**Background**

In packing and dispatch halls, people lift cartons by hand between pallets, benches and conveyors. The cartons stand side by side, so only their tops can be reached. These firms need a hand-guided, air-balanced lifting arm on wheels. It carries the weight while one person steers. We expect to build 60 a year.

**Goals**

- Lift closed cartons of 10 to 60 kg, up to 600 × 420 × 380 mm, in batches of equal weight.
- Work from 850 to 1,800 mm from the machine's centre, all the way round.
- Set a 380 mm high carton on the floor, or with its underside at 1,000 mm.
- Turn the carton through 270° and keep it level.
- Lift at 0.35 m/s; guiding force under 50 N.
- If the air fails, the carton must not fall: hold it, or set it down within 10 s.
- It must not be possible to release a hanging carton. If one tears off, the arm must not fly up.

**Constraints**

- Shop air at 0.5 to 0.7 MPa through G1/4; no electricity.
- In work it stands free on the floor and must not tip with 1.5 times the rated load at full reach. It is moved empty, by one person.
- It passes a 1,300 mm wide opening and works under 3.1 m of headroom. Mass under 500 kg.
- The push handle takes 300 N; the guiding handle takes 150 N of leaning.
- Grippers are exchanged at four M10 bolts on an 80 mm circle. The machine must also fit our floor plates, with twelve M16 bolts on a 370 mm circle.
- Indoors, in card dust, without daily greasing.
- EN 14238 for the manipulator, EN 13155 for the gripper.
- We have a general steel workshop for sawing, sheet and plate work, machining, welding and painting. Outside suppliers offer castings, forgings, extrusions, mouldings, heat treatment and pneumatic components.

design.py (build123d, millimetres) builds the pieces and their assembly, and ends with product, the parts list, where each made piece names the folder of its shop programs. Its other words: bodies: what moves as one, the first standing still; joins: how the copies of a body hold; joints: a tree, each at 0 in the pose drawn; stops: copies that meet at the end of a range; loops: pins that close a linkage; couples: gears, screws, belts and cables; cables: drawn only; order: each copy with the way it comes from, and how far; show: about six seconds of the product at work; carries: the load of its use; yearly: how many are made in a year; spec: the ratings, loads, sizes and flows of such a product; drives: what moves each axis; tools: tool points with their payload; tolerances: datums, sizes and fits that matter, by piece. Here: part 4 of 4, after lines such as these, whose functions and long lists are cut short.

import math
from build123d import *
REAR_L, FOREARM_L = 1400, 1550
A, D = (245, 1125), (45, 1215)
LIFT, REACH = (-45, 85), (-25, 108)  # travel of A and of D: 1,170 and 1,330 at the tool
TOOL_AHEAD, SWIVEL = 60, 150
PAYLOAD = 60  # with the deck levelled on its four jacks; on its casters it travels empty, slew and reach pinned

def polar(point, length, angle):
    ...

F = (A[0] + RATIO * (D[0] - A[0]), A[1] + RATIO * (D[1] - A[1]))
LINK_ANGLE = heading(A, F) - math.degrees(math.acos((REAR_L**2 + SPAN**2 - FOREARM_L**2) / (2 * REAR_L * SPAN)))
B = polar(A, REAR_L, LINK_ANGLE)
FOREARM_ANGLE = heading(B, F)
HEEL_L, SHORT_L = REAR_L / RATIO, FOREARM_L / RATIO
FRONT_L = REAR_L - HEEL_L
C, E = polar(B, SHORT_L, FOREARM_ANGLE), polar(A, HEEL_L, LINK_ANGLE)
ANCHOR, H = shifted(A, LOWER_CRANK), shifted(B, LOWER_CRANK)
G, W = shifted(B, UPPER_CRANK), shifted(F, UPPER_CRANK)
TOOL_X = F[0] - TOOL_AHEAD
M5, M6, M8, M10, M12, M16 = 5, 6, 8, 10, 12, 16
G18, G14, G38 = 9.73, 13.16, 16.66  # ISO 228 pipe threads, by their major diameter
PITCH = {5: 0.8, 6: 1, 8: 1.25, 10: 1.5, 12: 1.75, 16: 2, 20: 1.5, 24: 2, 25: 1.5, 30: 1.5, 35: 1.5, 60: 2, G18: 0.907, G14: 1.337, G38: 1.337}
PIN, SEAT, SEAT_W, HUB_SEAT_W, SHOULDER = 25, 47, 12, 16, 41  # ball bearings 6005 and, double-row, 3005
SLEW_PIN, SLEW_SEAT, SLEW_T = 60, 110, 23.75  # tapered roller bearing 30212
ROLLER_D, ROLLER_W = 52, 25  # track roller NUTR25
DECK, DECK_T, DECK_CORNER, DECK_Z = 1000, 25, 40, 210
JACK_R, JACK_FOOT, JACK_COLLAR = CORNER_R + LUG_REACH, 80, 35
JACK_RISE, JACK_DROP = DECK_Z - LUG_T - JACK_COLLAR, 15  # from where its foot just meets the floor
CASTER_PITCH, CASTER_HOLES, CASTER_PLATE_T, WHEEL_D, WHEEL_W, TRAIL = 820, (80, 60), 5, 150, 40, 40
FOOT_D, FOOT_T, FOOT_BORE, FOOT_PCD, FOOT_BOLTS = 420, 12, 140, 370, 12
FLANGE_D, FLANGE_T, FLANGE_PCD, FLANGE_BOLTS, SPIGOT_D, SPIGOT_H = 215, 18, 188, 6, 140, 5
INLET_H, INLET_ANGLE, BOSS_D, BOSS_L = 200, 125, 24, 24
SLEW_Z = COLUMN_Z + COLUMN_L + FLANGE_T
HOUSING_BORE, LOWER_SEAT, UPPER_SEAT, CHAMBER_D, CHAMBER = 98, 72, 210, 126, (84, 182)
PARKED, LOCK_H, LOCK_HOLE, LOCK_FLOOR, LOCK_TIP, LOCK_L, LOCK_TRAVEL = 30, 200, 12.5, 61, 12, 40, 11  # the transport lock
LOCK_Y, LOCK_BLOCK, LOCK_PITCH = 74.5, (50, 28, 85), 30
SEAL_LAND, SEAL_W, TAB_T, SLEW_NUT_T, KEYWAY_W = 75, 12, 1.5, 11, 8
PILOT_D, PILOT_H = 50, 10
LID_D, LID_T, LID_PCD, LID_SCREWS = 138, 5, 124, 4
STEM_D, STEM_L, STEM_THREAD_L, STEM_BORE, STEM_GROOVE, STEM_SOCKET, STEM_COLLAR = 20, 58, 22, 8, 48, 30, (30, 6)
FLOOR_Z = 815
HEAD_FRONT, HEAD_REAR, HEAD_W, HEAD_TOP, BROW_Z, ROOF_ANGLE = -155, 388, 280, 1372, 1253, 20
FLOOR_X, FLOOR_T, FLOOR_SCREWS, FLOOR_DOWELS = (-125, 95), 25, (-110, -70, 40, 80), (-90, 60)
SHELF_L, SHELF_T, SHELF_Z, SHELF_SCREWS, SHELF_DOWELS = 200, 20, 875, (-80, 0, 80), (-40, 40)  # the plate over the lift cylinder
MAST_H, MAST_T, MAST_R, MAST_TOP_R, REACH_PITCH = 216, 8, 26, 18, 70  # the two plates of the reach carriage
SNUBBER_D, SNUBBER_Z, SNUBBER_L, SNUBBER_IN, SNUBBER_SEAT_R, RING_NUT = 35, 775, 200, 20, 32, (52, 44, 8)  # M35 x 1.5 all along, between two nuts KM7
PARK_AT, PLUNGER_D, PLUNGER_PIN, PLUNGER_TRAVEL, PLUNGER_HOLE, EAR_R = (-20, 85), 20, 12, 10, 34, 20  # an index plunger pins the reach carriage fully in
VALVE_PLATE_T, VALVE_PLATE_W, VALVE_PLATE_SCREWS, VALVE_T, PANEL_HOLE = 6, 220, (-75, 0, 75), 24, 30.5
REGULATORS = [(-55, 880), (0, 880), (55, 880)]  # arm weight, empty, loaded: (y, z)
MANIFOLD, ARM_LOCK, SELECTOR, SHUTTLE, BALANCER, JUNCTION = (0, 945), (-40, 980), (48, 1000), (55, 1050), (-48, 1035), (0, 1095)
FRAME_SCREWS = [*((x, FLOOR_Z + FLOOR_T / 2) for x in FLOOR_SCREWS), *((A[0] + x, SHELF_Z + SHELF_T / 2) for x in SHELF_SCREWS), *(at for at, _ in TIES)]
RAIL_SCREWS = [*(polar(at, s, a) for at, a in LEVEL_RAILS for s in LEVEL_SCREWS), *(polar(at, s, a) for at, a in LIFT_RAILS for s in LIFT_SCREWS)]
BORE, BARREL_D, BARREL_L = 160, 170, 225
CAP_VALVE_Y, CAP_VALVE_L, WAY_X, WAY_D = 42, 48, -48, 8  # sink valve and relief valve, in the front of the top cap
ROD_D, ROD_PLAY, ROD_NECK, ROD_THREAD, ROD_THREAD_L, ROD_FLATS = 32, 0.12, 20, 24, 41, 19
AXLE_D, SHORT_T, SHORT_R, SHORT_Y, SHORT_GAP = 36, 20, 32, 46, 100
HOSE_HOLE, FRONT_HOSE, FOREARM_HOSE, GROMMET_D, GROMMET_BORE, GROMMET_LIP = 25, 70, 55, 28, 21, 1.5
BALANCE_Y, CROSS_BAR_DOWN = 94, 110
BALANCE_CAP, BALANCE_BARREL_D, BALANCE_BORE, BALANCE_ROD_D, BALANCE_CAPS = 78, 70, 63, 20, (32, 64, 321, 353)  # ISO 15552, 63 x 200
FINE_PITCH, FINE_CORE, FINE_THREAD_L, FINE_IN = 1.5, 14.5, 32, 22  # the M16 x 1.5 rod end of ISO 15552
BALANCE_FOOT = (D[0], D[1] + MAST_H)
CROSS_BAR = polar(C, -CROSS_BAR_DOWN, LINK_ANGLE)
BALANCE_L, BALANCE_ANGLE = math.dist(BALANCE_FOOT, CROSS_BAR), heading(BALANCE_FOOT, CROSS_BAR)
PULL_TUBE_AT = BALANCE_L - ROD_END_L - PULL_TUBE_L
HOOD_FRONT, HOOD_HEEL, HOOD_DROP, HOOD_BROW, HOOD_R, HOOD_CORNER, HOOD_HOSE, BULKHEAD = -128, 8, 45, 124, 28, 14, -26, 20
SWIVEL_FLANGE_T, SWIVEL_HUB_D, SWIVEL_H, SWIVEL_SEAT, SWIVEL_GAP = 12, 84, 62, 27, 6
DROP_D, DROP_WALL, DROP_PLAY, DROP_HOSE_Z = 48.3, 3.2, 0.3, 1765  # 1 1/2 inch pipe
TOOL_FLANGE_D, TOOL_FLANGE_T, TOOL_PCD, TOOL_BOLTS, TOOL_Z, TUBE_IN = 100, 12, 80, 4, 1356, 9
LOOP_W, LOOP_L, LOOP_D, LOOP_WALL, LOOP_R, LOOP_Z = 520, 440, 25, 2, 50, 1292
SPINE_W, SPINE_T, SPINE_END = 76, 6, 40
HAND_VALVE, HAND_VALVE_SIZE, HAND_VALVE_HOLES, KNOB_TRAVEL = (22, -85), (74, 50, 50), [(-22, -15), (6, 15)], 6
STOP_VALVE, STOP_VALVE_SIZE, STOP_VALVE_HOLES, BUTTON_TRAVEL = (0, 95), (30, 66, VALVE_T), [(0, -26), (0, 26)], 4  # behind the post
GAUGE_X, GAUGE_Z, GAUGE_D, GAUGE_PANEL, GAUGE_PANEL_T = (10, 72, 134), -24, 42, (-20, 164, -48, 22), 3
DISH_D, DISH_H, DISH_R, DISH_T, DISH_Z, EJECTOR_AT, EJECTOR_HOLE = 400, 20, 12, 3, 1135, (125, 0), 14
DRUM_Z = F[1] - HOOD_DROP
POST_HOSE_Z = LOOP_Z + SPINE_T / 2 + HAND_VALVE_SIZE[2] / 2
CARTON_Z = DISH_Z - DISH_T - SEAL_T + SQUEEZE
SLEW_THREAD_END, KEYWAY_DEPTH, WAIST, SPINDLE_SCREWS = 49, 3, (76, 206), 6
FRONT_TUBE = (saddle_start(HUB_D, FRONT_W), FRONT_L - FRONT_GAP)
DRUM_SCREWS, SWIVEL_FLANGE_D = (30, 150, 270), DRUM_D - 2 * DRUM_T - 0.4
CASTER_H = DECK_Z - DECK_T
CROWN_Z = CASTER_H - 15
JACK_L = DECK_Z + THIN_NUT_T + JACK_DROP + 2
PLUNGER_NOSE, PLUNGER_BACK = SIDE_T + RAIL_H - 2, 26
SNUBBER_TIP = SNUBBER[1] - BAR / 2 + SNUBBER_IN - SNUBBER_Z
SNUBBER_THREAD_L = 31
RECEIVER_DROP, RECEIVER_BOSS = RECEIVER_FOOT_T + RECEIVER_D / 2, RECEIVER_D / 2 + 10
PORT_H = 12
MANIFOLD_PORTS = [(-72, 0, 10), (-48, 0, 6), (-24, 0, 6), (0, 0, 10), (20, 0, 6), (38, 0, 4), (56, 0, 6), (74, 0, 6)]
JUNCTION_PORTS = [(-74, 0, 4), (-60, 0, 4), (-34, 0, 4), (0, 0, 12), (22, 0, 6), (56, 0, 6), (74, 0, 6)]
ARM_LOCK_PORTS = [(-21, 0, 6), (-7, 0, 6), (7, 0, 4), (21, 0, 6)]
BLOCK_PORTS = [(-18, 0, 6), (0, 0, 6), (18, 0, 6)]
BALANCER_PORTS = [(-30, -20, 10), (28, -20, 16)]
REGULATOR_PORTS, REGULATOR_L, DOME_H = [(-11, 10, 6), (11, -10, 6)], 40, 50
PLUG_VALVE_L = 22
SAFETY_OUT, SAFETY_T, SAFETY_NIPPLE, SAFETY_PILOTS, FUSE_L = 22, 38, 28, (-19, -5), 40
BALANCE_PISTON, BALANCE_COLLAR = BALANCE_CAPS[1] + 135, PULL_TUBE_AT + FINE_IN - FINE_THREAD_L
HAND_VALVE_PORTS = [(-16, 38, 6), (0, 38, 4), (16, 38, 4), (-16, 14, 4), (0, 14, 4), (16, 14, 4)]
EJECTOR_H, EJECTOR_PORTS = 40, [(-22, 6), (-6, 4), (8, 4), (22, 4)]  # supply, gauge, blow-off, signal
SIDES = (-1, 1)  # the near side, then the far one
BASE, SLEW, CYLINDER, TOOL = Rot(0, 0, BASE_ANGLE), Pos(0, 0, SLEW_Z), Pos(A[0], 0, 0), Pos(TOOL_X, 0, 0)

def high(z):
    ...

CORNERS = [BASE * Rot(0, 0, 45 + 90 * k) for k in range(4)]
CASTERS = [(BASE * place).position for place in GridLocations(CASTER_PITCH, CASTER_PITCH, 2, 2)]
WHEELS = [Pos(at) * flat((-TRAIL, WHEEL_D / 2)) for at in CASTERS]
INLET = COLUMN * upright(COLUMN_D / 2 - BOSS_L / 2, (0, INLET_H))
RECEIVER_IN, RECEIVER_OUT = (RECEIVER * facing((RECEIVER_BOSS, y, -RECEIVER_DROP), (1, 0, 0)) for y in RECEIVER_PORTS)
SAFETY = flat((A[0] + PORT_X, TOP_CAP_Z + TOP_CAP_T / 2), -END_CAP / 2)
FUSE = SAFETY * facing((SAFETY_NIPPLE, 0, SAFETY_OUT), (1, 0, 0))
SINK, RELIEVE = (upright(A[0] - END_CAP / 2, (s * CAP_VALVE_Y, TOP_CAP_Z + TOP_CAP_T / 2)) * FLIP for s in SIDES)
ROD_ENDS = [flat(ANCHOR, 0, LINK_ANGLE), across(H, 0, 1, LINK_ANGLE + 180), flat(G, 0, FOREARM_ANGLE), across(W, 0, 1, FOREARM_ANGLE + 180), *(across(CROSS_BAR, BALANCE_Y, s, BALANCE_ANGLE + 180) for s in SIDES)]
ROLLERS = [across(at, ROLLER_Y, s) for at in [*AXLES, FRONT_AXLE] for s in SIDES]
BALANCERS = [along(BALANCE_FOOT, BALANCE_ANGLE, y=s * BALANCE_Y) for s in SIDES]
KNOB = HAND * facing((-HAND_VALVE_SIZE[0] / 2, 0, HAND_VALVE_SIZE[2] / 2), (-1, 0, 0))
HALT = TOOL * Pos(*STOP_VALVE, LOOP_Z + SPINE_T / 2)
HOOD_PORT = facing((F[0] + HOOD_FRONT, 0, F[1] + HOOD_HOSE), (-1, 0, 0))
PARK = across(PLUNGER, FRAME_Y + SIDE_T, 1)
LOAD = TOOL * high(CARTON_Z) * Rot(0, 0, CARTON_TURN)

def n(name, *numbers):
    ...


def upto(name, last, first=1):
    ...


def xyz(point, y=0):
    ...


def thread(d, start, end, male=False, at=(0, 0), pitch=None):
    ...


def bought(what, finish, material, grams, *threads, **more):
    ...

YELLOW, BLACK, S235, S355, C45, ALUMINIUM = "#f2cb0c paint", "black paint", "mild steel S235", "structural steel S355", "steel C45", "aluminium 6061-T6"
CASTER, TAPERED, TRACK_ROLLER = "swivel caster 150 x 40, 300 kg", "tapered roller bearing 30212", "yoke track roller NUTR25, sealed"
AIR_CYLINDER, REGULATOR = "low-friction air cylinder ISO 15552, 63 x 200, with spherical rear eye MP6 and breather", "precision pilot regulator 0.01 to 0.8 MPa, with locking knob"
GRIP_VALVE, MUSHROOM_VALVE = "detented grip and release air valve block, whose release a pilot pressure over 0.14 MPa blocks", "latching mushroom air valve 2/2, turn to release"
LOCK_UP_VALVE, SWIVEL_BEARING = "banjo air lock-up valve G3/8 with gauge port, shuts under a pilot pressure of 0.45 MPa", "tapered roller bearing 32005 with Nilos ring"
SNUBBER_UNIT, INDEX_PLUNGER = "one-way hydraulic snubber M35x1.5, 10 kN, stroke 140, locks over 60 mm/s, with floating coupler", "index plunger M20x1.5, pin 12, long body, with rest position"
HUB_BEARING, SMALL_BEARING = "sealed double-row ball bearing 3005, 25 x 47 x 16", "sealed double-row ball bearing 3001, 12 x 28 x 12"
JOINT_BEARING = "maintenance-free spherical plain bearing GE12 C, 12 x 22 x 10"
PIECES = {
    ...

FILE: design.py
    "Safety valve": bought(LOCK_UP_VALVE, "aluminium", "aluminium", 170, {"male": False, "d": G38, "pitch": PITCH[G38], "from": [SAFETY_NIPPLE, 0, SAFETY_OUT], "to": [SAFETY_NIPPLE - 11, 0, SAFETY_OUT]}),
    "Banjo bolt": bought(LOCK_UP_VALVE, "nickel", "brass", 65, thread(G38, -11, 0, True)),
    "Flow fuse": bought("air fuse G3/8 with hose tail, shuts at 400 l/min to a 2.5 mm bypass", "aluminium", "aluminium", 45, thread(G38, -9, 0, True)),
    "Sink valve": bought("air-piloted 2/2 valve G1/4, opens under a pilot pressure of 0.45 MPa, with 1.8 mm whistle", "#3a3d44 paint", "aluminium", 55, thread(G14, -9, 0, True)),
    "Relief valve": bought("air relief valve G1/4, sealed at 0.45 MPa", "nickel", "brass", 70, thread(G14, -9, 0, True)),
    "Arm lock valve": bought("air lock-up valve with two outlets and hand bleed, shuts under a pilot pressure of 0.45 MPa", "aluminium", "aluminium", 140),
    "Stop throttle": bought("plug-in one-way air throttle 0.5 mm, 6 mm stem and tube", "black plastic", "acetal (POM)", 6),
    "Pilot throttle": bought("plug-in one-way air throttle with needle screw, 6 mm stem and tube", "black plastic", "acetal (POM)", 7),
    "Snubber body": bought(SNUBBER_UNIT, "blackened steel", "steel", 700, thread(SNUBBER_D, 0, SNUBBER_L, True)),
    "Snubber rod": bought(SNUBBER_UNIT, "chrome", "steel", 420, thread(M12, SNUBBER_TIP - SNUBBER_THREAD_L, SNUBBER_TIP, True)),
    "Ring nut": bought("lock nut KM7, M35x1.5", "blackened steel", "steel", 55, thread(SNUBBER_D, 0, RING_NUT[2])),
    "Plunger body": bought(INDEX_PLUNGER, "blackened steel", "steel", 130, thread(PLUNGER_D, -PLUNGER_NOSE, 0, True)),
    "Plunger pin": bought(INDEX_PLUNGER, "black plastic", "steel", 70),
    "Friction pad": bought("moulded friction lining plug 13.8 x 14", "#4a4038 plastic", "phenolic", 4),
    "Disc springs": bought("stack of six disc springs DIN 2093 A 12.5, 6 long when free", "blackened steel", "spring steel", 3),
    "Piston seal": bought("low-friction pneumatic U-cup 160 x 150 x 7, greased for life", "black rubber", "rubber NBR", 14),
    "Rod seal": bought("low-friction pneumatic U-cup 32 x 40 x 6, greased for life", "black rubber", "rubber NBR", 3),
    "Wiper": bought("cased rod wiper 32 x 40 x 5", "black rubber", "rubber NBR", 5),
    "Shim": bought("laminated shim washer 25 x 30, peeled to fit", "steel", "stainless steel", 3),
    "Small shim": bought("laminated shim washer 12 x 17, peeled to fit", "steel", "stainless steel", 2),
    "Swivel cup": bought(SWIVEL_BEARING, "steel", "bearing steel", 38),
    "Swivel cone": bought(SWIVEL_BEARING, "steel", "bearing steel", 75),
    "Hub inner ring": bought(HUB_BEARING, "steel", "bearing steel", 40),
    "Hub outer ring": bought(HUB_BEARING, "steel", "bearing steel", 70),
    "Small inner ring": bought(SMALL_BEARING, "steel", "bearing steel", 11),
    "Small outer ring": bought(SMALL_BEARING, "steel", "bearing steel", 21),
    "Joint ball": bought(JOINT_BEARING, "steel", "bearing steel", 9),
    "Joint race": bought(JOINT_BEARING, "steel", "bearing steel", 8),
    "Ball shim": bought("shim washer DIN 988, 12 x 18 x 1", "steel", "steel", 1),
    "Slew cup": bought(TAPERED, "steel", "bearing steel", 290),
    "Slew cone": bought(TAPERED, "steel", "bearing steel", 610),
    "Lip seal": bought("shaft seal 75 x 110 x 12", "black rubber", "rubber NBR", 70),
    "Tab washer": bought("tab lock washer MB12", "steel", "steel", 25),
    "Slew nut": bought("lock nut KM12, M60x2", "blackened steel", "steel", 170, thread(SLEW_PIN, 0, SLEW_NUT_T)),
    "Swivel nut": bought("self-locking slotted nut GUK M25x1.5", "zinc steel", "steel", 45, thread(PIN, 0, 11)),
    "Lock screw": bought("star knob screw M16 x 40, 8.8, with dog point and locking patch", "black plastic", "steel", 130, thread(M16, LOCK_TIP, LOCK_L, True)),
    "Roller core": bought(TRACK_ROLLER, "steel", "bearing steel", 110),
    "Roller": bought(TRACK_ROLLER, "steel", "bearing steel", 170),
    "Guide band": bought("piston guide tape 9.7 x 1.5, cut for bore 160", "#6b4a2b plastic", "PTFE", 20, flexible=True),
    "Regulator": bought(REGULATOR, "aluminium", "aluminium", 150, thread(30, -13, 0, True)),
    "Regulator knob": bought(REGULATOR, "#3a1410 plastic", "acetal (POM)", 15),
    "Panel nut": bought("regulator panel nut M30x1.5", "black plastic", "acetal (POM)", 5, thread(30, 0, 7)),
    "Manifold": bought("push-in air manifold, 8 ports", "aluminium", "aluminium", 230),
    "Selector valve": bought("air-piloted 3/2 valve", "aluminium", "aluminium", 130),
    "Shuttle valve": bought("air shuttle valve", "aluminium", "aluminium", 120),
    "Tube junction": bought("connector block for a four-core multi-tube, one core teed to three ports", "aluminium", "aluminium", 230),
    "Balance valve": bought("pilot-operated high-relief regulator G3/8", "aluminium", "aluminium", 520),
    "Balance foot": bought(AIR_CYLINDER, BLACK, "aluminium", 560),
    "Balance barrel": bought(AIR_CYLINDER, "#b9c8a0 paint", "aluminium", 720),
    "Balance head": bought(AIR_CYLINDER, BLACK, "aluminium", 440),
    "Balance rod": bought(AIR_CYLINDER, "chrome", "steel", 930, thread(M16, BALANCE_COLLAR, PULL_TUBE_AT + FINE_IN, True, pitch=FINE_PITCH)),
    "Link grommet": bought("open grommet for a 25 mm hole in a 3 mm wall", "#d9b80e rubber", "rubber EPDM", 2),
    "Forearm grommet": bought("open grommet for a 25 mm hole in a 4 mm wall", "#d9b80e rubber", "rubber EPDM", 2),
    "Pipe grommet": bought("open grommet for a 25 mm hole in pipe", "#d9b80e rubber", "rubber EPDM", 2),
    "Bulkhead": bought("multi-tube bulkhead union M20x1.5", "nickel", "brass", 55, thread(BULKHEAD, -22, 0, True)),
    "Hand valve": bought(GRIP_VALVE, "#cfd0d4 paint", "aluminium", 380),
    "Valve knob": bought(GRIP_VALVE, "black plastic", "acetal (POM)", 25),
    "Stop valve": bought(MUSHROOM_VALVE, "#cfd0d4 paint", "aluminium", 110),
    "Stop button": bought(MUSHROOM_VALVE, "#c0281e plastic", "acetal (POM)", 15),
    "Gauge": bought("pressure gauge 40, 0 to 1 MPa, G1/8 back entry", "white plastic", "ABS", 55, thread(G18, -12, 0, True)),
    "Vacuum gauge": bought("vacuum gauge 40, -60 to 0 kPa, G1/8 back entry", "white plastic", "ABS", 55, thread(G18, -12, 0, True)),
    "Gauge connector": bought("push-in connector G1/8 female, 4 mm tube", "nickel", "brass", 14, thread(G18, 0, 10)),
    "Ejector": bought("vacuum ejector G1/4, 55 l/min of air, limited to -30 kPa, with filter, non-return valve, blow-off and vacuum sensing valve", "#2b2b2b plastic", "aluminium", 140, thread(G14, -9, 0, True)),
    "Carton": bought("carton 600 x 420 x 380", "#dcd2a8 card", "card", 900, prop=True),  # drawn empty; what it holds is the payload
    "Strap": bought("strapping band 15 x 0.6", "#e6d83c plastic", "PP", 12, prop=True, flexible=True),
}


def balls(*ends):
    """The balls of these rod ends, each with its two shims."""
    return [copy for k in ends for copy in n("Joint ball", k) + n("Ball shim", 2 * k - 1, 2 * k)]


FRAME_COUNT, RAIL_COUNT = len(FRAME_SCREWS), len(RAIL_SCREWS)
VALVE_BLOCKS = ["Manifold-1", "Arm lock valve-1", "Selector valve-1", "Shuttle valve-1", "Tube junction-1", "Balance valve-1"]
VALVES = [*upto("Regulator", 3), *upto("Regulator knob", 3), *upto("Panel nut", 3), *VALVE_BLOCKS, "Stop throttle-1", "Pilot throttle-1", *upto("Valve screw", 12)]
BODIES = {
    "base": ["Deck-1"],
    **{f"caster {k}": n("Caster fork", k) for k in range(1, 5)},
    **{f"wheel {k}": n("Caster wheel", k) + n("Caster tyre", k) for k in range(1, 5)},
    **{f"jack {k}": n("Jack", k) for k in range(1, 5)},
    **{f"jack nut {k}": n("Jack nut", k) for k in range(1, 5)},
    "lock screw": ["Lock screw-1"],
    "plunger pin": ["Plunger pin-1"],
    "head": ["Head floor-1", "Slew spindle-1", *upto("Slew cone", 2), "Tab washer-1", "Slew nut-1", "Fitting-4", *upto("Spindle screw", SPINDLE_SCREWS), "Lock block-1", *upto("Block screw", 2), "Cylinder shelf-1", *upto("Side plate", 2), *upto("Tie bar", 3),
             *upto("Frame screw", 2 * FRAME_COUNT), *upto("Level rail", 4), *upto("Lift rail", 4), *upto("Rail screw", 2 * RAIL_COUNT), *upto("Dowel", 16), *upto("Frame dowel", 8), *upto("Stop block", 2), *upto("Stop pad", 6), *upto("Stop screw", 4),
             "Friction pad-1", "Disc springs-1", "Drag screw-1", "Drag nut-1", "Plunger body-1", "Snubber body-1", *upto("Ring nut", 2),
             "Valve plate-1", *upto("Plate screw", 6), *VALVES, "Front cover-1", "Rear cover-1", "Left cover-1", "Right cover-1", *upto("Cover screw", 8),
             "Top cap-1", "Barrel-1", "Bottom cap-1", *upto("Tie rod", 4), *upto("Tie washer", 4), *upto("Tie nut", 4), *upto("Mount screw", 4), "Silencer-1", "Rod gland-1", "Rod seal-1", "Gland seal-1", "Large O-ring-1",
             "Wiper-1", *upto("Buffer", 2), "Safety valve-1", "Banjo bolt-1", "Flow fuse-1", "Sink valve-1", "Relief valve-1"],
    "carriage": [*upto("Carriage plate", 2), *upto("Anchor boss", 2), "Piston-1", "Piston seal-1", "Guide band-1", "Piston rod-1", "Small O-ring-2", "Piston washer-1", "Piston nut-1", "Rod nut-1", "Rod eye-1",
                 *upto("Roller shaft", 2), *upto("Roller core", 4), *upto("Guide shoe", 4), *upto("Shoe screw", 4), *upto("Spacer 8", 4), *upto("Spacer 28", 2), "Spacer 60-1", "Spacer 80-1", *upto("Spacer 2", 2), *upto("Hub inner ring", 2),
                 "Anchor pin-1", *balls(1), *n("Small spacer 26", 1, 2), "Pin washer-5", "Pin nut-5", "Snubber bar-1", *upto("Bar screw", 2), "Snubber rod-1", "Snubber nut-1"],
    "reach carriage": ["Roller shaft-3", *upto("Reach plate", 2), *upto("Roller pin", 2), *upto("Roller core", 8, 5), *upto("Guide shoe", 8, 5), *upto("Shoe screw", 8, 5), *n("Spacer 8", 5, 6), *upto("Spacer 20", 2), "Spacer 28-3",
                       *n("Hub inner ring", 3, 4), *n("Inner ring", 3, 4), *upto("Cylinder stud", 2), *upto("Pin washer", 9, 6), *upto("Pin nut", 9, 6)],
    **{f"roller {k}": n("Roller", k) for k in range(1, 9)},
    "rear link": ["Rear tube-1", "Heel hub-1", "Link axle-1", *upto("Rear cheek", 2), *n("Hub outer ring", 1, 2), *n("Hub inner ring", 5, 6), *n("Inner ring", 1, 2), "Spacer 28-4",
                  "Elbow pin-1", *upto("Elbow sleeve", 2), *n("Pin cap", 1, 3, 4), *n("Cap screw", 1, 3, 4)],
    **{f"short link {k}": n("Short link", k) + n("Outer ring", k, 2 + k) for k in (1, 2)},
    "front link": ["Front tube-1", "Link grommet-1", "Hub-1", *upto("Front cheek", 2), "Cross bar-1", *n("Hub outer ring", 3, 4), *n("Hub inner ring", 7, 8), "Spacer 28-5", *upto("Shim", 2), "Front pin-1", "Pin cap-2", "Cap screw-2",
                   *balls(5, 6), *upto("Small spacer 2", 2), *n("Pin nut", 10, 11)],
    "forearm": ["Forearm tube-1", "Forearm grommet-1", *n("Hub", 2, 3), "Wrist hub-1", *upto("Hub outer ring", 8, 5), *upto("Small outer ring", 2)],
    "elbow plates": [*upto("Elbow plate", 2), *upto("Elbow bush", 2), *balls(2, 3), *upto("Small spacer 26", 6, 3), *n("Fork pin", 1, 2), *n("Pin washer", 1, 2), *n("Pin nut", 1, 2)],
    "lower rod": ["Lower rod-1", "Anchor rod-1", *n("Rod end", 1, 2), *n("Joint race", 1, 2), *n("Short stud", 1, 2), "Lower stud-1", *n("Lock nut", 1, 2)],
    "upper rod": ["Upper rod-1", *n("Rod end", 3, 4), *n("Joint race", 3, 4), *upto("Upper stud", 2), *upto("Lock nut", 6, 3)],
    **{f"balance cylinder {k}": n("Balance barrel", k) + n("Balance foot", k) + n("Balance head", k) for k in (1, 2)},
    **{f"pull rod {k}": n("Pull rod", k) + n("Balance rod", k) + n("Cylinder nut", k) + n("Short stud", 2 + k) + n("Rod end", 4 + k) + n("Joint race", 4 + k) for k in (1, 2)},
    "wrist": ["Swivel housing-1", *upto("Wrist cheek", 2), "Wrist front-1", "Swivel drum-1", *upto("Drum screw", 3), "Bulkhead-1", "Fine nut-2", *n("Stop pin", 1, 2), *upto("Swivel cup", 2), *balls(4), *upto("Small inner ring", 2),
              *upto("Small spacer 24", 2), "Small spacer 36-1", *upto("Small shim", 4), *n("Fork pin", 3, 4), *n("Pin washer", 3, 4), *n("Pin nut", 3, 4)],
    "tool": ["Drop tube-1", "Swivel spindle-1", "Swivel nut-1", "Stop pin-3", *upto("Swivel cone", 2), "Cross bolt-1", "Cross nut-1", *upto("Tool flange", 2), "Tapped flange-1", "Dish boss-1", *upto("Tool washer", 8), *upto("Tool screw", 8),
             "Tool post-1", *upto("Pipe grommet", 2), "Handle spine-1", *upto("Loop half", 2), "Gauge panel-1", *upto("Gauge", 2), "Vacuum gauge-1", *upto("Gauge connector", 3), "Hand valve-1", "Stop valve-1", *upto("Valve screw", 16, 13),
             "Suction dish-1", "Port boss-2", "Ejector-1", "Foam seal-1", "Carton-1", *upto("Strap", 2)],
    "grip knob": ["Valve knob-1"],
    "stop button": ["Stop button-1"],
}


def joined(kind, first, *others):
    return [[first, other, kind] for other in others]


HUB_SEATS = [hub for hub in ("Heel hub-1", *upto("Hub", 3)) for _ in SIDES]
BEARING_SEATS = n("Short link", 1, 2) * 2
SMALL_SEATS, RACE_SEATS = ["Wrist hub-1"] * 2, upto("Rod end", 6)
JOINS = [
    # MIG fillets, on jigs
    *joined("weld", "Deck-1", *upto("Jack lug", 4)), *joined("weld", "Push handle-1", *upto("Handle plug", 2)),
    *joined("weld", "Column-1", "Column foot-1", "Column flange-1", "Port boss-1", *upto("Gusset", 4)), *joined("weld", "Column foot-1", *upto("Gusset", 4)),
    *([f"Carriage plate-{k}", f"Anchor boss-{k}", "weld"] for k in (1, 2)),
    *joined("weld", "Rear tube-1", "Heel hub-1", "Link axle-1", *upto("Rear cheek", 2)),
    *joined("weld", "Front tube-1", "Hub-1", *upto("Front cheek", 2)), *joined("weld", "Cross bar-1", *upto("Front cheek", 2)),
    *joined("weld", "Forearm tube-1", "Hub-2", "Hub-3", "Wrist hub-1"), *joined("weld", "Swivel housing-1", *upto("Wrist cheek", 2)), *joined("weld", "Wrist front-1", *upto("Wrist cheek", 2)),
    *joined("weld", "Drop tube-1", "Tool flange-1"),
    *joined("weld", "Tool post-1", "Tapped flange-1", "Tool flange-2", "Handle spine-1"), *joined("weld", "Handle spine-1", *upto("Loop half", 2)),
    *joined("weld", "Loop half-1", "Loop half-2", "Gauge panel-1"), *joined("weld", "Suction dish-1", "Dish boss-1", "Port boss-2"),
    *([f"{ring}-{k}", seat, "press"] for ring, seats in (("Hub outer ring", HUB_SEATS), ("Outer ring", BEARING_SEATS), ("Small outer ring", SMALL_SEATS), ("Joint race", RACE_SEATS)) for k, seat in enumerate(seats, 1)),
    *joined("press", "Slew housing-1", *upto("Slew cup", 2), "Lip seal-1"), *joined("press", "Slew spindle-1", "Slew cone-2"), *joined("press", "Top cap-1", "Rod gland-1"),
    *joined("press", "Rod gland-1", "Wiper-1"), *joined("press", "Swivel housing-1", *upto("Swivel cup", 2)),
    *([f"Elbow bush-{k}", f"Elbow plate-{k}", "press"] for k in (1, 2)), *([f"Dowel-{k}", f"Side plate-{(k + 7) // 8}", "press"] for k in range(1, 17)),
    *([f"Frame dowel-{k}", f"Side plate-{(k + 3) // 4}", "press"] for k in range(1, 9)),
    *joined("press", "Manifold-1", "Stop throttle-1"), *joined("press", "Shuttle valve-1", "Pilot throttle-1"),  # the push-in port's collet grips each stem
    *joined("press", "Swivel housing-1", *n("Stop pin", 1, 2)), *joined("press", "Swivel spindle-1", "Stop pin-3"),
    *([f"Stop pad-{k}", seat, "glue"] for k, seat in enumerate(("Stop pad-5", "Lift rail-2", "Stop pad-6", "Lift rail-4", *upto("Stop block", 2)), 1)),
    *joined("glue", "Bottom cap-1", "Buffer-1"), *joined("glue", "Top cap-1", "Buffer-2"), *joined("glue", "Deck-1", "Bubble level-1"), *joined("glue", "Suction dish-1", "Foam seal-1"),
]

X, Y, Z = Vector(1, 0, 0), Vector(0, 1, 0), Vector(0, 0, 1)


def way(angle):
    return Vector(xyz(polar((0, 0), 1, angle)))


def joint(name, kind, on, moves, at, axis, **more):
    return {"name": name, "type": kind, "on": on, "moves": moves, "at": at, "axis": axis, **more}


def pivot(name, on, moves, point, span, y=0):
    """A pin of the linkage; it follows lift and reach."""
    return joint(name, "hinge", on, moves, xyz(point, y), Y, range=span)


def turns(travel):
    """The degrees that move an M16 screw so far."""
    return 360 * travel / PITCH[M16]


JACKS = [(corner * Pos(JACK_R, 0, DECK_Z)).position for corner in CORNERS]
JOINTS = [
    joint("slew", "hinge", "base", "head", [0, 0, SLEW_Z + UPPER_SEAT], Z, holds_by=["Friction pad-1", "Slew housing-1"]),
    joint("lift", "slide", "head", "carriage", xyz(A), Z, range=LIFT, after={"reach": 0}),
    joint("reach", "slide", "head", "reach carriage", xyz(D), X, range=REACH, after={"lift": 0}, holds_by="load"),  # a balance: it floats on the air of two cylinders, and the plunger pins it for travel
    pivot("shoulder", "carriage", "rear link", A, [-25, 49]),
    pivot("elbow", "rear link", "forearm", B, [-61, 30]),
    pivot("front pin", "forearm", "front link", C, [-30, 61]),
    *(pivot(f"short link {k}", "rear link", f"short link {k}", E, [-61, 30], s * (SHORT_Y + SHORT_T / 2)) for k, s in enumerate(SIDES, 1)),
    pivot("elbow plates", "rear link", "elbow plates", B, [-49, 25]),
    pivot("lower rod", "carriage", "lower rod", ANCHOR, [-25, 49]),
    pivot("upper rod", "elbow plates", "upper rod", G, [-46, 23]),
    pivot("wrist", "forearm", "wrist", F, [-23, 46]),
    *(pivot(f"balance pin {k}", "reach carriage", f"balance cylinder {k}", BALANCE_FOOT, [-30, 59], s * BALANCE_Y) for k, s in enumerate(SIDES, 1)),
    *(joint(f"balance stroke {k}", "slide", f"balance cylinder {k}", f"pull rod {k}", place.position, way(BALANCE_ANGLE), range=[-18, 61]) for k, place in enumerate(BALANCERS, 1)),
    joint("swivel", "hinge", "wrist", "tool", [TOOL_X, 0, DRUM_Z - SWIVEL_SEAT], Z, range=[-SWIVEL, SWIVEL]),
    joint("grip knob", "slide", "tool", "grip knob", KNOB.position, X, range=[0, KNOB_TRAVEL]),
    joint("stop button", "slide", "tool", "stop button", (HALT * high(VALVE_T)).position, -Z, range=[0, BUTTON_TRAVEL], holds_by=["Stop valve-1", "Stop button-1"]),
    joint("reach lock", "slide", "head", "plunger pin", PARK.position, -Y, range=[0, PLUNGER_TRAVEL], after={"reach": REACH[1]}),
    *(joint(f"roller {k}", "hinge", "carriage" if k < 5 else "reach carriage", f"roller {k}", (place * high(ROLLER_W / 2)).position, Y) for k, place in enumerate(ROLLERS, 1)),
    *(joint(f"caster {k}", "hinge", "base", f"caster {k}", at + Z * CROWN_Z, Z) for k, at in enumerate(CASTERS, 1)),
    *(joint(f"wheel {k}", "hinge", f"caster {k}", f"wheel {k}", place.position, Y) for k, place in enumerate(WHEELS, 1)),
    *(joint(f"jack {k}", "screw", "base", f"jack {k}", at, Z, pitch=PITCH[M16], range=[-turns(JACK_DROP), turns(JACK_RISE)], after={f"jack nut {k}": turns(JACK_DROP)}) for k, at in enumerate(JACKS, 1)),
    *(joint(f"jack nut {k}", "screw", f"jack {k}", f"jack nut {k}", at, Z, pitch=PITCH[M16], range=[0, turns(JACK_L - DECK_Z)], comes_out=True) for k, at in enumerate(JACKS, 1)),
    joint("slew lock", "screw", "head", "lock screw", [0, LOCK_Y, SLEW_Z + LOCK_H], -Y, pitch=PITCH[M16], range=[0, turns(LOCK_TRAVEL)], after={"slew": PARKED}),
]
ROLLER_RAILS = [("lift", "Lift rail-2"), ("lift", "Lift rail-4")] * 2 + [("reach", "Level rail-1"), ("reach", "Level rail-3")] * 2
LOOPS = [
    {"between": ["front link", "reach carriage"], "at": xyz(D), "axis": Y},
    *({"between": [f"short link {k}", "reach carriage"], "at": xyz(D, s * (SHORT_Y + SHORT_T / 2)), "axis": Y} for k, s in enumerate(SIDES, 1)),
    {"between": ["lower rod", "elbow plates"], "at": xyz(H), "axis": Y},
    {"between": ["upper rod", "wrist"], "at": xyz(W), "axis": Y},
    *({"between": [f"pull rod {k}", "front link"], "at": xyz(CROSS_BAR, s * BALANCE_Y), "axis": Y} for k, s in enumerate(SIDES, 1)),
]


def put(source, travel, *copies):
    return {"put": list(copies), "from": source, "travel": travel}


def led(moves, *copies):
    return {"put": list(copies), "path": moves}


def group(name, first, *steps):
    return {"group": name, "steps": [{"put": first if isinstance(first, list) else [first]}, *steps]}


def both(travel, name, near):
    """A copy from the near side, and the next one from the far side."""
    return [put(s * Y, travel, f"{name}-{near + k}") for k, s in enumerate(SIDES)]


def bearing(source, k):
    return put(source, 60, f"Inner ring-{k}", f"Outer ring-{k}")


def small_bearing(source, k):
    return put(source, 60, f"Small inner ring-{k}", f"Small outer ring-{k}")


def joint_set(source, k):
    return [put(source, 60, f"Joint ball-{k}", f"Joint race-{k}"), put(-source, 60, f"Ball shim-{2 * k - 1}"), put(source, 60, f"Ball shim-{2 * k}")]


def hub_set(k, spacer):
    return [put(-Y, 60, f"Hub inner ring-{k}", f"Hub outer ring-{k}"), put(Y, 150, spacer), put(Y, 60, f"Hub inner ring-{k + 1}", f"Hub outer ring-{k + 1}")]


def roller(k, s):
    return [put(s * Y, 60, f"Roller core-{k}", f"Roller-{k}"), put(s * Y, 40, f"Guide shoe-{k}"), put(s * Y, 40, f"Shoe screw-{k}")]


def pinned(pin, k):
    return [put(-Y, 200, pin), put(Y, 40, f"Pin washer-{k}"), put(Y, 40, f"Pin nut-{k}")]


def flange_screws(first):
    return [put(Z, 30, f"Tool {name}-{k}") for k in range(first, first + 4) for name in ("washer", "screw")]


def side_frame(k, s):
    """A side plate with its guides and stops."""
    return group(f"side {k + 1}", f"Side plate-{k + 1}", put(-s * Y, 60, *n("Level rail", 2 * k + 1, 2 * k + 2), *n("Lift rail", 2 * k + 1, 2 * k + 2)),
                 put(s * Y, 40, *upto("Dowel", 8 * k + 8, 8 * k + 1), *upto("Frame dowel", 4 * k + 4, 4 * k + 1)), put(s * Y, 40, *upto("Rail screw", RAIL_COUNT * (k + 1), RAIL_COUNT * k + 1)),
                 put(-s * Y, 60, f"Stop block-{k + 1}"), put(s * Y, 40, *n("Stop screw", 2 * k + 1, 2 * k + 2)), put(-s * Y, 60, f"Stop pad-{k + 5}"), put(-s * Y, 60, *n("Stop pad", 2 * k + 1, 2 * k + 2)))


def stacked(*copies):
    """Lowered one after the other onto the near side plate, which lies on the bench."""
    return [put(Y, 350, copy) for copy in copies]


def z_of(place):
    return Plane(place).z_dir


LINK, ARM, PUSH = way(LINK_ANGLE), way(FOREARM_ANGLE), way(BALANCE_ANGLE)
ROD_END_SPACERS = [*(both(60, "Small spacer 26", k) for k in (1, 3, 5)), both(60, "Small spacer 24", 1), [], []]
ORDER = [
    # weldments
    group("deck", "Deck-1", put(Z, 60, *upto("Jack lug", 4))),
    group("push handle", "Push handle-1", put(-Z, 60, *upto("Handle plug", 2))),
    group("column", "Column foot-1", put(Z, 60, "Column-1"), put(Z, 350, *upto("Gusset", 4)), put(z_of(INLET), 60, "Port boss-1"), put(Z, 60, "Column flange-1")),
    *(group(f"carriage plate-{k}", f"Carriage plate-{k}", put(-s * Y, 40, f"Anchor boss-{k}")) for k, s in enumerate(SIDES, 1)),
    group("rear weldment", "Rear tube-1", put(-LINK, 80, "Heel hub-1"), put(Y, 150, "Link axle-1"), *both(40, "Rear cheek", 1)),
    group("front weldment", "Front tube-1", put(-LINK, 80, "Hub-1"), *both(40, "Front cheek", 1), put(Y, 250, "Cross bar-1")),
    group("forearm weldment", "Forearm tube-1", put(Y, 100, "Hub-2", "Hub-3", "Wrist hub-1")),
    group("wrist weldment", "Swivel housing-1", put(Z, 60, *upto("Wrist cheek", 2)), put(-X, 60, "Wrist front-1")),
    group("drop tube", "Drop tube-1", put(-Z, 40, "Tool flange-1")),
    group("loop handle", "Tool post-1", put(Z, 100, "Handle spine-1"), put(Z, 40, "Tapped flange-1"), put(-Z, 40, "Tool flange-2"), put(X, 100, "Loop half-1"), put(-X, 100, "Loop half-2"), put(-Y, 40, "Gauge panel-1")),
    group("dish weldment", "Suction dish-1", put(Z, 40, "Dish boss-1", "Port boss-2")),
    # base and slew unit
    {"put": ["@deck"]},
    *(put(-Z, 60, *(f"Caster {part}-{k}" for part in ("plate", "fork", "wheel", "tyre"))) for k in range(1, 5)),
    *(led([Z * -18, (BASE * hole).position * 2], f"Caster bolt-{4 * k + i}") for k in range(4) for i, hole in enumerate(GridLocations(*CASTER_HOLES, 2, 2), 1)),
    put(-Z, 80, *upto("Jack", 4)), put(Z, 40, *upto("Jack nut", 4)),
    group("receiver", "Receiver-1", put(z_of(RECEIVER_IN), 40, "Check valve-1", "Fitting-2")), put(-Z, 30, "@receiver"), put(-Z, 30, *upto("Receiver bolt", 4)), put(Z, 30, "Bubble level-1"),
    put(Z, 60, "@column"), put(Z, 60, *upto("Foot bolt", FOOT_BOLTS)), led([z_of(INLET) * -40, Z * 200], "Fitting-1"), put(z_of(INLET), 60, "Air unit-1"),
    group("air joint", "Air stem-1", put(Z, 30, "Small O-ring-1"), put(-Z, 50, "Housing lid-1"), put(-Z, 40, "Fine nut-1"), put(-Z, 40, "Fitting-3")),
    group("slew unit", "Slew housing-1", put(Z, 80, "Slew cup-2", "Slew cone-2"), put(Z, 40, "Lip seal-1"), put(Z, 280, "Slew spindle-1"), put(-Z, 120, "Slew cup-1", "Slew cone-1"),
          put(-Z, 80, "Tab washer-1"), put(-Z, 80, "Slew nut-1"), put(-Z, 100, "@air joint"), put(-Z, 30, *upto("Lid screw", LID_SCREWS)), put(Z, 40, "Fitting-4")),
    put(Z, 100, "@slew unit"), put(Z, 300, *upto("Flange screw", FLANGE_BOLTS)),
    # the head's floor, side plates and lift unit
    put(Z, 100, "Head floor-1"), put(Z, 80, *upto("Spindle screw", SPINDLE_SCREWS)), put(Y, 60, "Lock block-1"), put(Z, 60, *upto("Block screw", 2)),
    *(put(Y, 60, name) for name in ("Friction pad-1", "Disc springs-1", "Drag screw-1", "Drag nut-1")), put(Y, 60, "Lock screw-1"),
    *(side_frame(k, s) for k, s in enumerate(SIDES)),
    group("gland", "Rod gland-1", put(-Z, 30, "Rod seal-1"), put(Z, 70, "Gland seal-1"), put(Z, 30, "Wiper-1")),
    group("piston", "Piston rod-1", put(-Z, 60, "Small O-ring-2"), put(-Z, 80, "Piston-1"), put(-Z, 40, "Piston washer-1"), put(-Z, 40, "Piston nut-1"), put(Z, 300, "Piston seal-1"), {"put": ["Guide band-1"], "in_place": "opened"}),
    group("bottom cap", "Bottom cap-1", put(Z, 30, "Buffer-1")),
    group("lift cylinder", "Top cap-1", put(-Z, 90, "@gland"), put(-Z, 30, "Large O-ring-1", "Buffer-2"), put(-Z, 250, "@piston"), put(-Z, 250, "Barrel-1"), put(-Z, 280, *upto("Tie rod", 4)), put(-Z, 80, "@bottom cap"),
          put(-Z, 40, *upto("Tie washer", 4), "Silencer-1"), put(-Z, 40, *upto("Tie nut", 4)), put(-Y, 40, "Safety valve-1", "Banjo bolt-1"), put(X, 40, "Flow fuse-1"), put(-X, 40, "Sink valve-1", "Relief valve-1")),
    group("rod eye", "Rod eye-1", put(Y, 80, "Spacer 60-1")),
    group("snubber", ["Snubber body-1", "Snubber rod-1"], put(-Z, 120, "Ring nut-1")),
    group("lift unit", "@lift cylinder", put(Z, 150, "Cylinder shelf-1"), put(Z, 60, *upto("Mount screw", 4), "Rod nut-1"), put(Z, 60, "@rod eye"),
          put(-Z, 350, "@snubber"), put(Z, 200, "Ring nut-2"), put(Z, 40, "Snubber nut-1"), put(Z, 40, "Snubber bar-1")),
    # the rising links, on the bench
    *(group(f"rod end-{k}", f"Rod end-{k}", *joint_set(z_of(place), k), *spacers) for k, (place, spacers) in enumerate(zip(ROD_ENDS, ROD_END_SPACERS), 1)),
    *(group(f"short link-{k}", f"Short link-{k}", bearing(s * Y, k), bearing(-s * Y, 2 + k)) for k, s in enumerate(SIDES, 1)),

    *(group(f"reach plate-{k}", f"Reach plate-{k}", put(-s * Y, 60, f"Roller pin-{k}"), *roller(6 + k, s), put(s * Y, 40, f"Cylinder stud-{k}"), put(-s * Y, 40, f"Pin washer-{7 + k}"), put(-s * Y, 40, f"Pin nut-{7 + k}"))
      for k, s in enumerate(SIDES, 1)),
    group("front link", "@front weldment", put(way(LINK_ANGLE + 90), 20, "Link grommet-1"), *hub_set(3, "Spacer 28-3")),
    group("lower rod", "@rod end-1", *(put(LINK, 100, name) for name in ("Short stud-1", "Anchor rod-1", "Lower stud-1")), put(LINK, 150, "Lock nut-1"),
          *(put(LINK, 100, name) for name in ("Lock nut-2", "Lower rod-1", "Short stud-2", "@rod end-2"))),
    group("rear link", "@rear weldment", *hub_set(1, "Spacer 80-1"), put(-Y, 80, "@short link-1"), put(-Y, 40, "Pin cap-3"), put(-Y, 40, "Cap screw-3")),
    *(group(f"axle-{k}", f"Roller shaft-{k}", *roller(2 * k - 1, -1)) for k in (1, 2, 3)),
    # the head is stacked up on its near side plate, then set on its floor and closed
    group("head", "@side 1", *stacked(*upto("@axle", 3), "Spacer 8-1", "Spacer 8-3", "@carriage plate-1", "@reach plate-1", "Spacer 8-5", "Spacer 2-1", "Spacer 28-1", "@lift unit", *upto("Tie bar", 3)),
          put(-Y, 50, *upto("Frame screw", FRAME_COUNT, len(FLOOR_SCREWS) + 1)), put(-Y, 100, "Bar screw-1"),
          *stacked("Spacer 28-2", "@rear link", "Spacer 20-1", "@front link", "Spacer 20-2", "@short link-2", "Pin cap-4", "Cap screw-4", "@lower rod", "Spacer 2-2", "@carriage plate-2", "Bar screw-2"),
          *pinned("Anchor pin-1", 5), *stacked("Spacer 8-2", "Spacer 8-4", "Spacer 8-6", "@reach plate-2"), *(step for k in (2, 4, 6) for step in roller(k, 1))),
    put(-Y, 350, "@head"), put(-Y, 50, *upto("Frame screw", len(FLOOR_SCREWS))), put(Y, 100, "@side 2"), put(Y, 50, *upto("Frame screw", 2 * FRAME_COUNT, FRAME_COUNT + 1)), put(Y, 80, "Plunger body-1", "Plunger pin-1"),
    # forearm, level rods and wrist
    group("forearm", "@forearm weldment", put(way(FOREARM_ANGLE + 90), 20, "Forearm grommet-1"), *hub_set(5, "Spacer 28-4"), *hub_set(7, "Spacer 28-5"), small_bearing(-Y, 1), put(Y, 100, "Small spacer 36-1"), small_bearing(Y, 2)),
    *(group(f"elbow plate-{k}", f"Elbow plate-{k}", put(s * Y, 30, f"Elbow bush-{k}"), put(s * Y, 30, f"Elbow sleeve-{k}")) for k, s in enumerate(SIDES, 1)),
    put(LINK, 150, "@forearm"), put(LINK, 120, *upto("Shim", 2)), put(Y, 150, "Front pin-1"), put(LINK, 150, *n("@elbow plate", 1, 2)), put(Y, 150, "Elbow pin-1"),
    put(-Y, 40, *n("Pin cap", 1, 2)), put(-Y, 40, *n("Cap screw", 1, 2)), *pinned("Fork pin-1", 1),
    group("upper rod", "@rod end-3", *(put(ARM, 120, name) for name in ("Upper stud-1", "Lock nut-3", "Lock nut-4", "Upper rod-1", "Upper stud-2", "Lock nut-5", "Lock nut-6", "@rod end-4"))),
    put(Z, 100, "@upper rod"), *pinned("Fork pin-2", 2),
    group("swivel spindle", "Swivel spindle-1", put(Z, 100, "Stop pin-3")),
    group("wrist", "@wrist weldment", put(-Z, 30, *n("Stop pin", 1, 2)), put(-Z, 60, "Swivel cup-1", "Swivel cone-1"), put(Z, 220, "Swivel cup-2", "Swivel cone-2"),
          put(-X, 50, "Bulkhead-1"), put(X, 200, "Fine nut-2"), put(-Z, 100, "@swivel spindle"), put(Z, 220, "Swivel nut-1"), put(-Z, 220, "Swivel drum-1"),
          *(put(polar((0, 0), 1, a) + (0,), 30, f"Drum screw-{k}") for k, a in enumerate(DRUM_SCREWS, 1))),
    put(-X, 200, "@wrist"), put(Z, 200, *upto("Small shim", 4)), *pinned("Fork pin-4", 4), *pinned("Fork pin-3", 3),
    *(group(f"balancer-{k}", [f"Balance {part}-{k}" for part in ("foot", "barrel", "head", "rod")], *(put(PUSH, 80, name) for name in (f"Cylinder nut-{k}", f"Pull rod-{k}", f"Short stud-{2 + k}", f"@rod end-{4 + k}"))) for k in (1, 2)),
    *both(100, "@balancer", 1), *both(40, "Small spacer 2", 1), *both(40, "Pin nut", 10), *both(40, "Pin washer", 6), *both(40, "Pin nut", 6),
    # tool
    put(-Z, 120, "@drop tube"), put(-X, 30, "Pipe grommet-1"), put(-X, 120, "Cross bolt-1"), put(X, 40, "Cross nut-1"),
    group("dish", "@dish weldment", put(-Z, 40, "Foam seal-1"), put(Z, 40, "Ejector-1")),
    group("tool", "@loop handle", put(-Y, 30, "Pipe grommet-2"), put(-Y, 40, *upto("Gauge", 2), "Vacuum gauge-1"), put(Y, 30, *upto("Gauge connector", 3)), led([Y * -25, Z * 80], "Hand valve-1", "Valve knob-1"),
          put(Z, 60, "Stop valve-1", "Stop button-1"), put(Z, 80, *upto("Valve screw", 16, 13)), put(-Z, 80, "@dish"), *flange_screws(5)),
    put(-Z, 60, "@tool"), *flange_screws(1),
    # valves, covers and the load
    group("valves", "Valve plate-1", *(put(X, 80, f"Regulator-{k}", f"Regulator knob-{k}") for k in (1, 2, 3)), put(-X, 60, *upto("Panel nut", 3)),
          put(X, 80, *VALVE_BLOCKS), put(X, 80, *upto("Valve screw", 12), "Stop throttle-1", "Pilot throttle-1")),
    put(-X, 150, "@valves"), put(-X, 60, *upto("Plate screw", 4)), put(-X, 100, "Front cover-1"), put(way(ROOF_ANGLE + 90), 30, "Plate screw-5"), put(X, 60, "Rear cover-1"), put(X, 30, "Plate screw-6"),
    put(-Y, 100, "Left cover-1"), put(Y, 100, "Right cover-1"), put(-X, 30, *upto("Cover screw", 4)), put(X, 30, *upto("Cover screw", 8, 5)),
    put(Z, 80, "@push handle"), put(-Z, 70, *upto("Handle bolt", 2)),
    group("load", "Carton-1", *(put(s * Plane(LOAD).x_dir, 300, f"Strap-{k}") for k, s in enumerate(SIDES, 1))), put(-Z, 60, "@load"),
]


def hose(d, finish, *corners):
    """A hose through corners (body, point), each rounded to a little over three diameters."""
    bodies, points = [body for body, _ in corners], [Vector(point) for _, point in corners]
    ways = [(b - a).normalized() for a, b in zip(points, points[1:])]
    through = [[bodies[0], points[0], ways[0]]]
    for body, point, before, after in zip(bodies[1:], points[1:], ways, ways[1:]):
        back = 3.3 * d * math.tan(math.radians(before.get_angle(after) / 2))
        through += [[body, point - before * back, before], [body, point + after * back, after]]
    return {"d": d, "finish": finish, "through": through + [[bodies[-1], points[-1], ways[-1]]]}


def free_between(*legs):
    """One hose from legs that each lie on one body; from one leg to the next it hangs free."""
    return {**legs[0], "through": [point for leg in legs for point in leg["through"]]}


def on(body, *points):
    return [(body, point) for point in points]


def port(valve, at, depth=VALVE_T):
    return Vector(FLOOR_X[0] + depth + PORT_H, valve[0] + at[0], valve[1] + at[1])


def jumper(d, start, end, x):
    """A tube between two ports of the valve plate, which stands out to x."""
    return hose(d, BLUE, *on("head", start, (x, start.Y, start.Z), (x, end.Y, end.Z), end))


def on_link(origin, angle, s, out, y=0):
    return xyz(polar(polar(origin, s, angle), out, angle + 90), y)


def on_tool(*points):
    return on("tool", *((TOOL_X + x, y, z) for x, y, z in points))


FEED, JOIN, HOLD = ([port(block, at) for at in ports] for block, ports in ((MANIFOLD, MANIFOLD_PORTS), (JUNCTION, JUNCTION_PORTS), (ARM_LOCK, ARM_LOCK_PORTS)))
ARM_SET, EMPTY_SET, LOADED_SET = ([port(regulator, at, REGULATOR_L) for at in REGULATOR_PORTS] for regulator in REGULATORS)
SELECT, OR = ([port(valve, at) for at in BLOCK_PORTS] for valve in (SELECTOR, SHUTTLE))
BALANCE_IN, BALANCE_OUT = (port(BALANCER, at) for at in BALANCER_PORTS)
NIPPLE, SINK_PILOT = (FUSE * high(FUSE_L)).position, (SINK * high(CAP_VALVE_L)).position
SENSE, SHUT = ((SAFETY * Pos(-26, y, SAFETY_OUT)).position for y in SAFETY_PILOTS)
DOWN_PIPE = (INLET * high(-55.5)).position
SUCK = [(EJECTOR_AT[0], EJECTOR_AT[1] + y, DISH_Z + BOSS_L + EJECTOR_H + 8) for y, _ in EJECTOR_PORTS]
GRIP = [(HAND_VALVE[0] + HAND_VALVE_SIZE[0] / 2 + 6, HAND_VALVE[1] + y, LOOP_Z + SPINE_T / 2 + z) for y, z, _ in HAND_VALVE_PORTS]
DIAL = [(x, 22 - (LOOP_L + LOOP_D) / 2, LOOP_Z + GAUGE_Z) for x in GAUGE_X]
STOP_PORT = (STOP_VALVE[0] + STOP_VALVE_SIZE[0] / 2 + 6, STOP_VALVE[1], LOOP_Z + (SPINE_T + VALVE_T) / 2)
NYLON, BLUE = "#e8e6dc plastic", "#2a62b8 plastic"
BALANCE_PORT = sum(BALANCE_CAPS[2:]) / 2
HOSE_X, HOSE_Y = 75, 62  # where the hoses to the arm rise in the head

# The only supply is shop air at 0.5 to 0.7 MPa, 400 l/min at most; nothing is electric.
# Air unit > check valve > receiver > rotary joint > spindle > manifold. For service the air unit is shut and the receiver's cock opened.
# Manifold > balance valve > flow fuse > safety valve > rod side of the lift cylinder: 0.12 MPa empty, 0.39 with 60 kg. The other side breathes through the silencer.
# Manifold > empty and loaded regulators; selector and shuttle valve pass one of them to the balance valve's pilot.
# The pilot throttle lets that pressure build up slowly, and fall freely.
# Manifold > arm regulator > arm lock valve > rod side of both balance cylinders: 0.24 MPa, whatever the load.
# Manifold > stop throttle > junction > stop line, which holds the safety valve and the arm lock valve open.
# The multi-tube runs from the junction through front link, forearm and wrist hose to the hand valve, with four cores:
#   supply, for the ejector and the first gauge; the stop line, on to the stop valve;
#   the lift cylinder's own pressure, for the second gauge and the release's interlock; and "loaded", back to the selector.
# Knob out: the ejector sucks, and at -20 kPa its sensing valve sends "loaded". Knob in: "loaded" is taken away first, and the ejector sucks on.
# A hanging load keeps the cylinder at its pressure while it sinks through the fuse's bypass; only when that is under 0.14 MPa does the blow-off get air.
# Stop valve: it vents the stop line, so all three cylinders are shut in; the ejector stays fed.
# Supply lost: at 0.45 MPa the lock-up valves shut, and the sink valve whistles, sets the load down at 0.17 m/s and empties the cylinder.
# That takes 7 s at most, and the receiver feeds the ejector for 17 s.
# Overload: the relief valve lets the arm lift no more than 72 kg. Load lost: the snubber locks when the tool rises faster than 0.55 m/s, and lets it creep on at 0.05.
CABLES = [
    hose(10, BLUE, *on("base", (INLET * high(-22)).position, DOWN_PIPE, DOWN_PIPE - Z * 140, (RECEIVER_IN * high(85)).position, (RECEIVER_IN * high(45)).position)),
    hose(10, BLUE, *on("base", (RECEIVER_OUT * high(22)).position, (0, 0, CASTER_H - RECEIVER_DROP), (0, 0, SLEW_Z - SPIGOT_H - STEM_THREAD_L - 22))),
    hose(10, BLUE, *on("head", (0, 0, FLOOR_Z + PILOT_H + 22), (0, 0, MANIFOLD[1]), FEED[3])),
    jumper(10, FEED[0], BALANCE_IN, -45), jumper(6, FEED[1], ARM_SET[0], -50), jumper(6, FEED[2], EMPTY_SET[0], -50), jumper(6, FEED[4], LOADED_SET[0], -50),
    jumper(6, FEED[6], JOIN[5], -5), jumper(6, FEED[7] + X * PLUG_VALVE_L, JOIN[6], -25), jumper(6, ARM_SET[1], HOLD[1], -30), jumper(4, JOIN[2], HOLD[2], -25),
    jumper(6, EMPTY_SET[1], OR[0], -30), jumper(6, LOADED_SET[1], SELECT[2], -48), jumper(6, SELECT[1], OR[2], -62), jumper(6, JOIN[4], SELECT[0], -65),
    jumper(6, OR[1] + X * PLUG_VALVE_L, port(BALANCER, (0, 10), DOME_H), -15),
    hose(16, "black rubber", *on("head", BALANCE_OUT, (20, BALANCE_OUT.Y, BALANCE_OUT.Z), (130, -42, SHELF_Z + 42), (440, -36, SHELF_Z + 46), (440, NIPPLE.Y - 8, NIPPLE.Z - 4), NIPPLE)),
    hose(4, "black plastic", *on("head", FEED[5], (30, FEED[5].Y, FEED[5].Z), (60, SINK_PILOT.Y, SINK_PILOT.Z), SINK_PILOT)),
    *(hose(4, "black plastic", *on("head", start, (x, start.Y, start.Z), (x, y, 900), (x + 80, y, end.Z - 6), (x + 100, end.Y, end.Z - 6), end - X * 20, end))
      for start, end, x, y in ((JOIN[0], SENSE, 35, -88), (JOIN[1], SHUT, 50, -80))),
    # The three hoses to the arm hang in front of the lift carriage's nose, and the multi-tube passes behind the cross bar
    *(free_between(
        hose(6, YELLOW, *on("head", outlet, (-20, outlet.Y, outlet.Z), (HOSE_X, s * HOSE_Y, 985), (HOSE_X, s * HOSE_Y, 1060))),
        hose(6, YELLOW, *on("reach carriage", *((D[0] + x, s * HOSE_Y, D[1] + z) for x, z in ((-60, 20), (-42, MAST_H - 60), (5, MAST_H - 50))))),
        hose(6, YELLOW, *on(f"balance cylinder {k}", *(on_link(BALANCE_FOOT, BALANCE_ANGLE, up, -BALANCE_CAP / 2 - out, s * y)
                                                       for up, out, y in ((5, 21, HOSE_Y), (BALANCE_CAPS[1], 21, BALANCE_Y), (BALANCE_PORT, 21, BALANCE_Y), (BALANCE_PORT, 0, BALANCE_Y))))))
      for k, (s, outlet) in enumerate(zip(SIDES, (HOLD[0], HOLD[3])), 1)),
    free_between(
        hose(12, YELLOW, *on("head", JOIN[3], (-35, 0, JUNCTION[1]), (HOSE_X - 15, 0, JUNCTION[1] - 75), (HOSE_X, 0, JUNCTION[1] - 15))),
        hose(12, YELLOW, *on("front link", *(on_link(D, LINK_ANGLE, s, out) for s, out in ((FRONT_HOSE - 7, 28), (FRONT_HOSE + 20, -7), (FRONT_TUBE[1] - 20, 0), (FRONT_L - CROSS_BAR_DOWN, -29), (FRONT_L - 90, -16))))),
        hose(12, YELLOW, *on("forearm", *(on_link(B, FOREARM_ANGLE, s, out) for s, out in (
            (SHORT_L + FOREARM_HOSE + 5, 25), (SHORT_L + FOREARM_HOSE + 20, -18), (FOREARM_L - 150, 0), (FOREARM_L - 50, 24.5), (FOREARM_L, 24.5), (FOREARM_L + 5, 24))))),
        hose(12, YELLOW, *on("wrist", (HOOD_PORT * high(-30)).position, (HOOD_PORT * high(-22)).position))),
    {"d": 12, "finish": "#9aa08e rubber", "through": [
        ["wrist", (HOOD_PORT * high(8)).position, -X], ["wrist", (TOOL_X - 160, 0, DRUM_Z - 85), -Z], ["tool", (TOOL_X - DROP_D / 2, 0, DROP_HOSE_Z), way(-35)], ["tool", (TOOL_X + 6, 0, DROP_HOSE_Z - 60), -Z],
        ["tool", (TOOL_X, 12, POST_HOSE_Z + 40), -Z], ["tool", (TOOL_X, -28, POST_HOSE_Z), -Y], ["tool", (TOOL_X, HAND_VALVE[1] + HAND_VALVE_SIZE[1] / 2 + PORT_H, POST_HOSE_Z), -Y]]},
    *(hose(d, NYLON, *on_tool(start, (start[0] + out, *start[1:]), (*end[:2], end[2] + 50), end)) for d, start, end, out in ((6, GRIP[0], SUCK[0], 55), (4, GRIP[1], SUCK[2], 42), (4, GRIP[5], SUCK[3], 20))),
    hose(4, NYLON, *on_tool(SUCK[1], (*SUCK[1][:2], SUCK[1][2] + 20), (DIAL[2][0] + 20, -40, DIAL[2][2] - 30), (DIAL[2][0], -150, DIAL[2][2]), DIAL[2])),
    *(hose(4, NYLON, *on_tool(start, (start[0] + out, *start[1:]), (start[0] + out, -130, dial[2]), (dial[0], -170, dial[2]), dial)) for start, dial, out in ((GRIP[3], DIAL[0], 18), (GRIP[4], DIAL[1], 28))),
    hose(4, NYLON, *on_tool(GRIP[2], (GRIP[2][0] + 18, *GRIP[2][1:]), (GRIP[2][0] + 18, *STOP_PORT[1:]), STOP_PORT)),
]

SHOW = [((0, 0, -35, 0), 1), ((35, 60, -35, 0), 1.3), ((70, 20, 10, 90), 1.3), ((70, 20, 80, 90), 1.7), ((0, 0, 0, 0), 2)]
RELIEF_MPA = 0.45
PULL = round(RELIEF_MPA * math.pi / 4 * (BORE**2 - ROD_D**2), -2)

product = {
    "name": "Mobile pneumatic pantograph balancer",
    "yearly": 60,
    "pieces": PIECES,
    "bodies": BODIES,
    "joins": JOINS,
    "joints": JOINTS,
    "loops": LOOPS,
    "couples": [{"follows": f"roller {k}", "drive": drive, "friction": True, "between": [f"Roller-{k}", rail]} for k, (drive, rail) in enumerate(ROLLER_RAILS, 1)],
    "stops": [{"joint": "reach", "at": REACH[0], "between": ["Roller-7", "Stop pad-1"]}, {"joint": "reach", "at": REACH[1], "between": ["Roller-5", "Stop pad-2"]},
              {"joint": "lift", "at": LIFT[0], "between": ["Piston-1", "Buffer-1"]}, {"joint": "lift", "at": LIFT[1], "between": ["Piston-1", "Buffer-2"]},
              {"joint": "swivel", "at": -SWIVEL, "between": ["Stop pin-3", "Stop pin-1"]}, {"joint": "swivel", "at": SWIVEL, "between": ["Stop pin-3", "Stop pin-2"]},
              *({"joint": f"jack {k}", "at": turns(at), "between": [f"{copy}-{k}", f"Jack lug-{k}"]} for k in range(1, 5) for at, copy in ((JACK_RISE, "Jack"), (-JACK_DROP, "Jack nut"))),
              {"joint": "slew lock", "at": turns(LOCK_TRAVEL), "between": ["Lock screw-1", "Lock block-1"]}],
    "drives": [{"joint": "lift", "by": ["Barrel-1", "Piston-1"], "rated": PULL, "peak": PULL, "speed": 45, "brake": False}],
    "tools": [{"on": "Suction dish-1", "at": [TOOL_X, 0, CARTON_Z], "payload_kg": PAYLOAD}],
    # Before it is painted the head's frame is screwed together square, its eight dowel holes are drilled and reamed through both pieces, and the set is numbered.
    "tolerances": {"together": [["Side plate", "Head floor"], ["Side plate", "Cylinder shelf"]]},
    "order": ORDER,
    "cables": CABLES,
    "show": [{"move": dict(zip(("slew", "reach", "lift", "swivel"), pose)), "seconds": seconds} for pose, seconds in SHOW],
    "carries": [{"on": ["Suction dish-1"], "newtons": 10 * PAYLOAD}],
    "spec": {
        "grams": 380000,
        "mates": [["Tool flange-1", f"PCD {TOOL_PCD}"], ["Column foot-1", f"PCD {FOOT_PCD}"], ["Port boss-1", "G1/4"], ["Top cap-1", "G3/8"]],
        "loads": [{"in": "Barrel-1", "bar": 7}, {"on": "Push handle-1", "newtons": 300, "way": Plane(BASE).y_dir * -1}, {"on": "Loop half-1", "newtons": 150, "way": -Z}],
        "flows": [{"of": "air", "bar": 6, "in": [0, 0, SLEW_Z - SPIGOT_H - 5], "out": [0, 0, FLOOR_Z - 10], "bore": STEM_BORE}],
    },
}
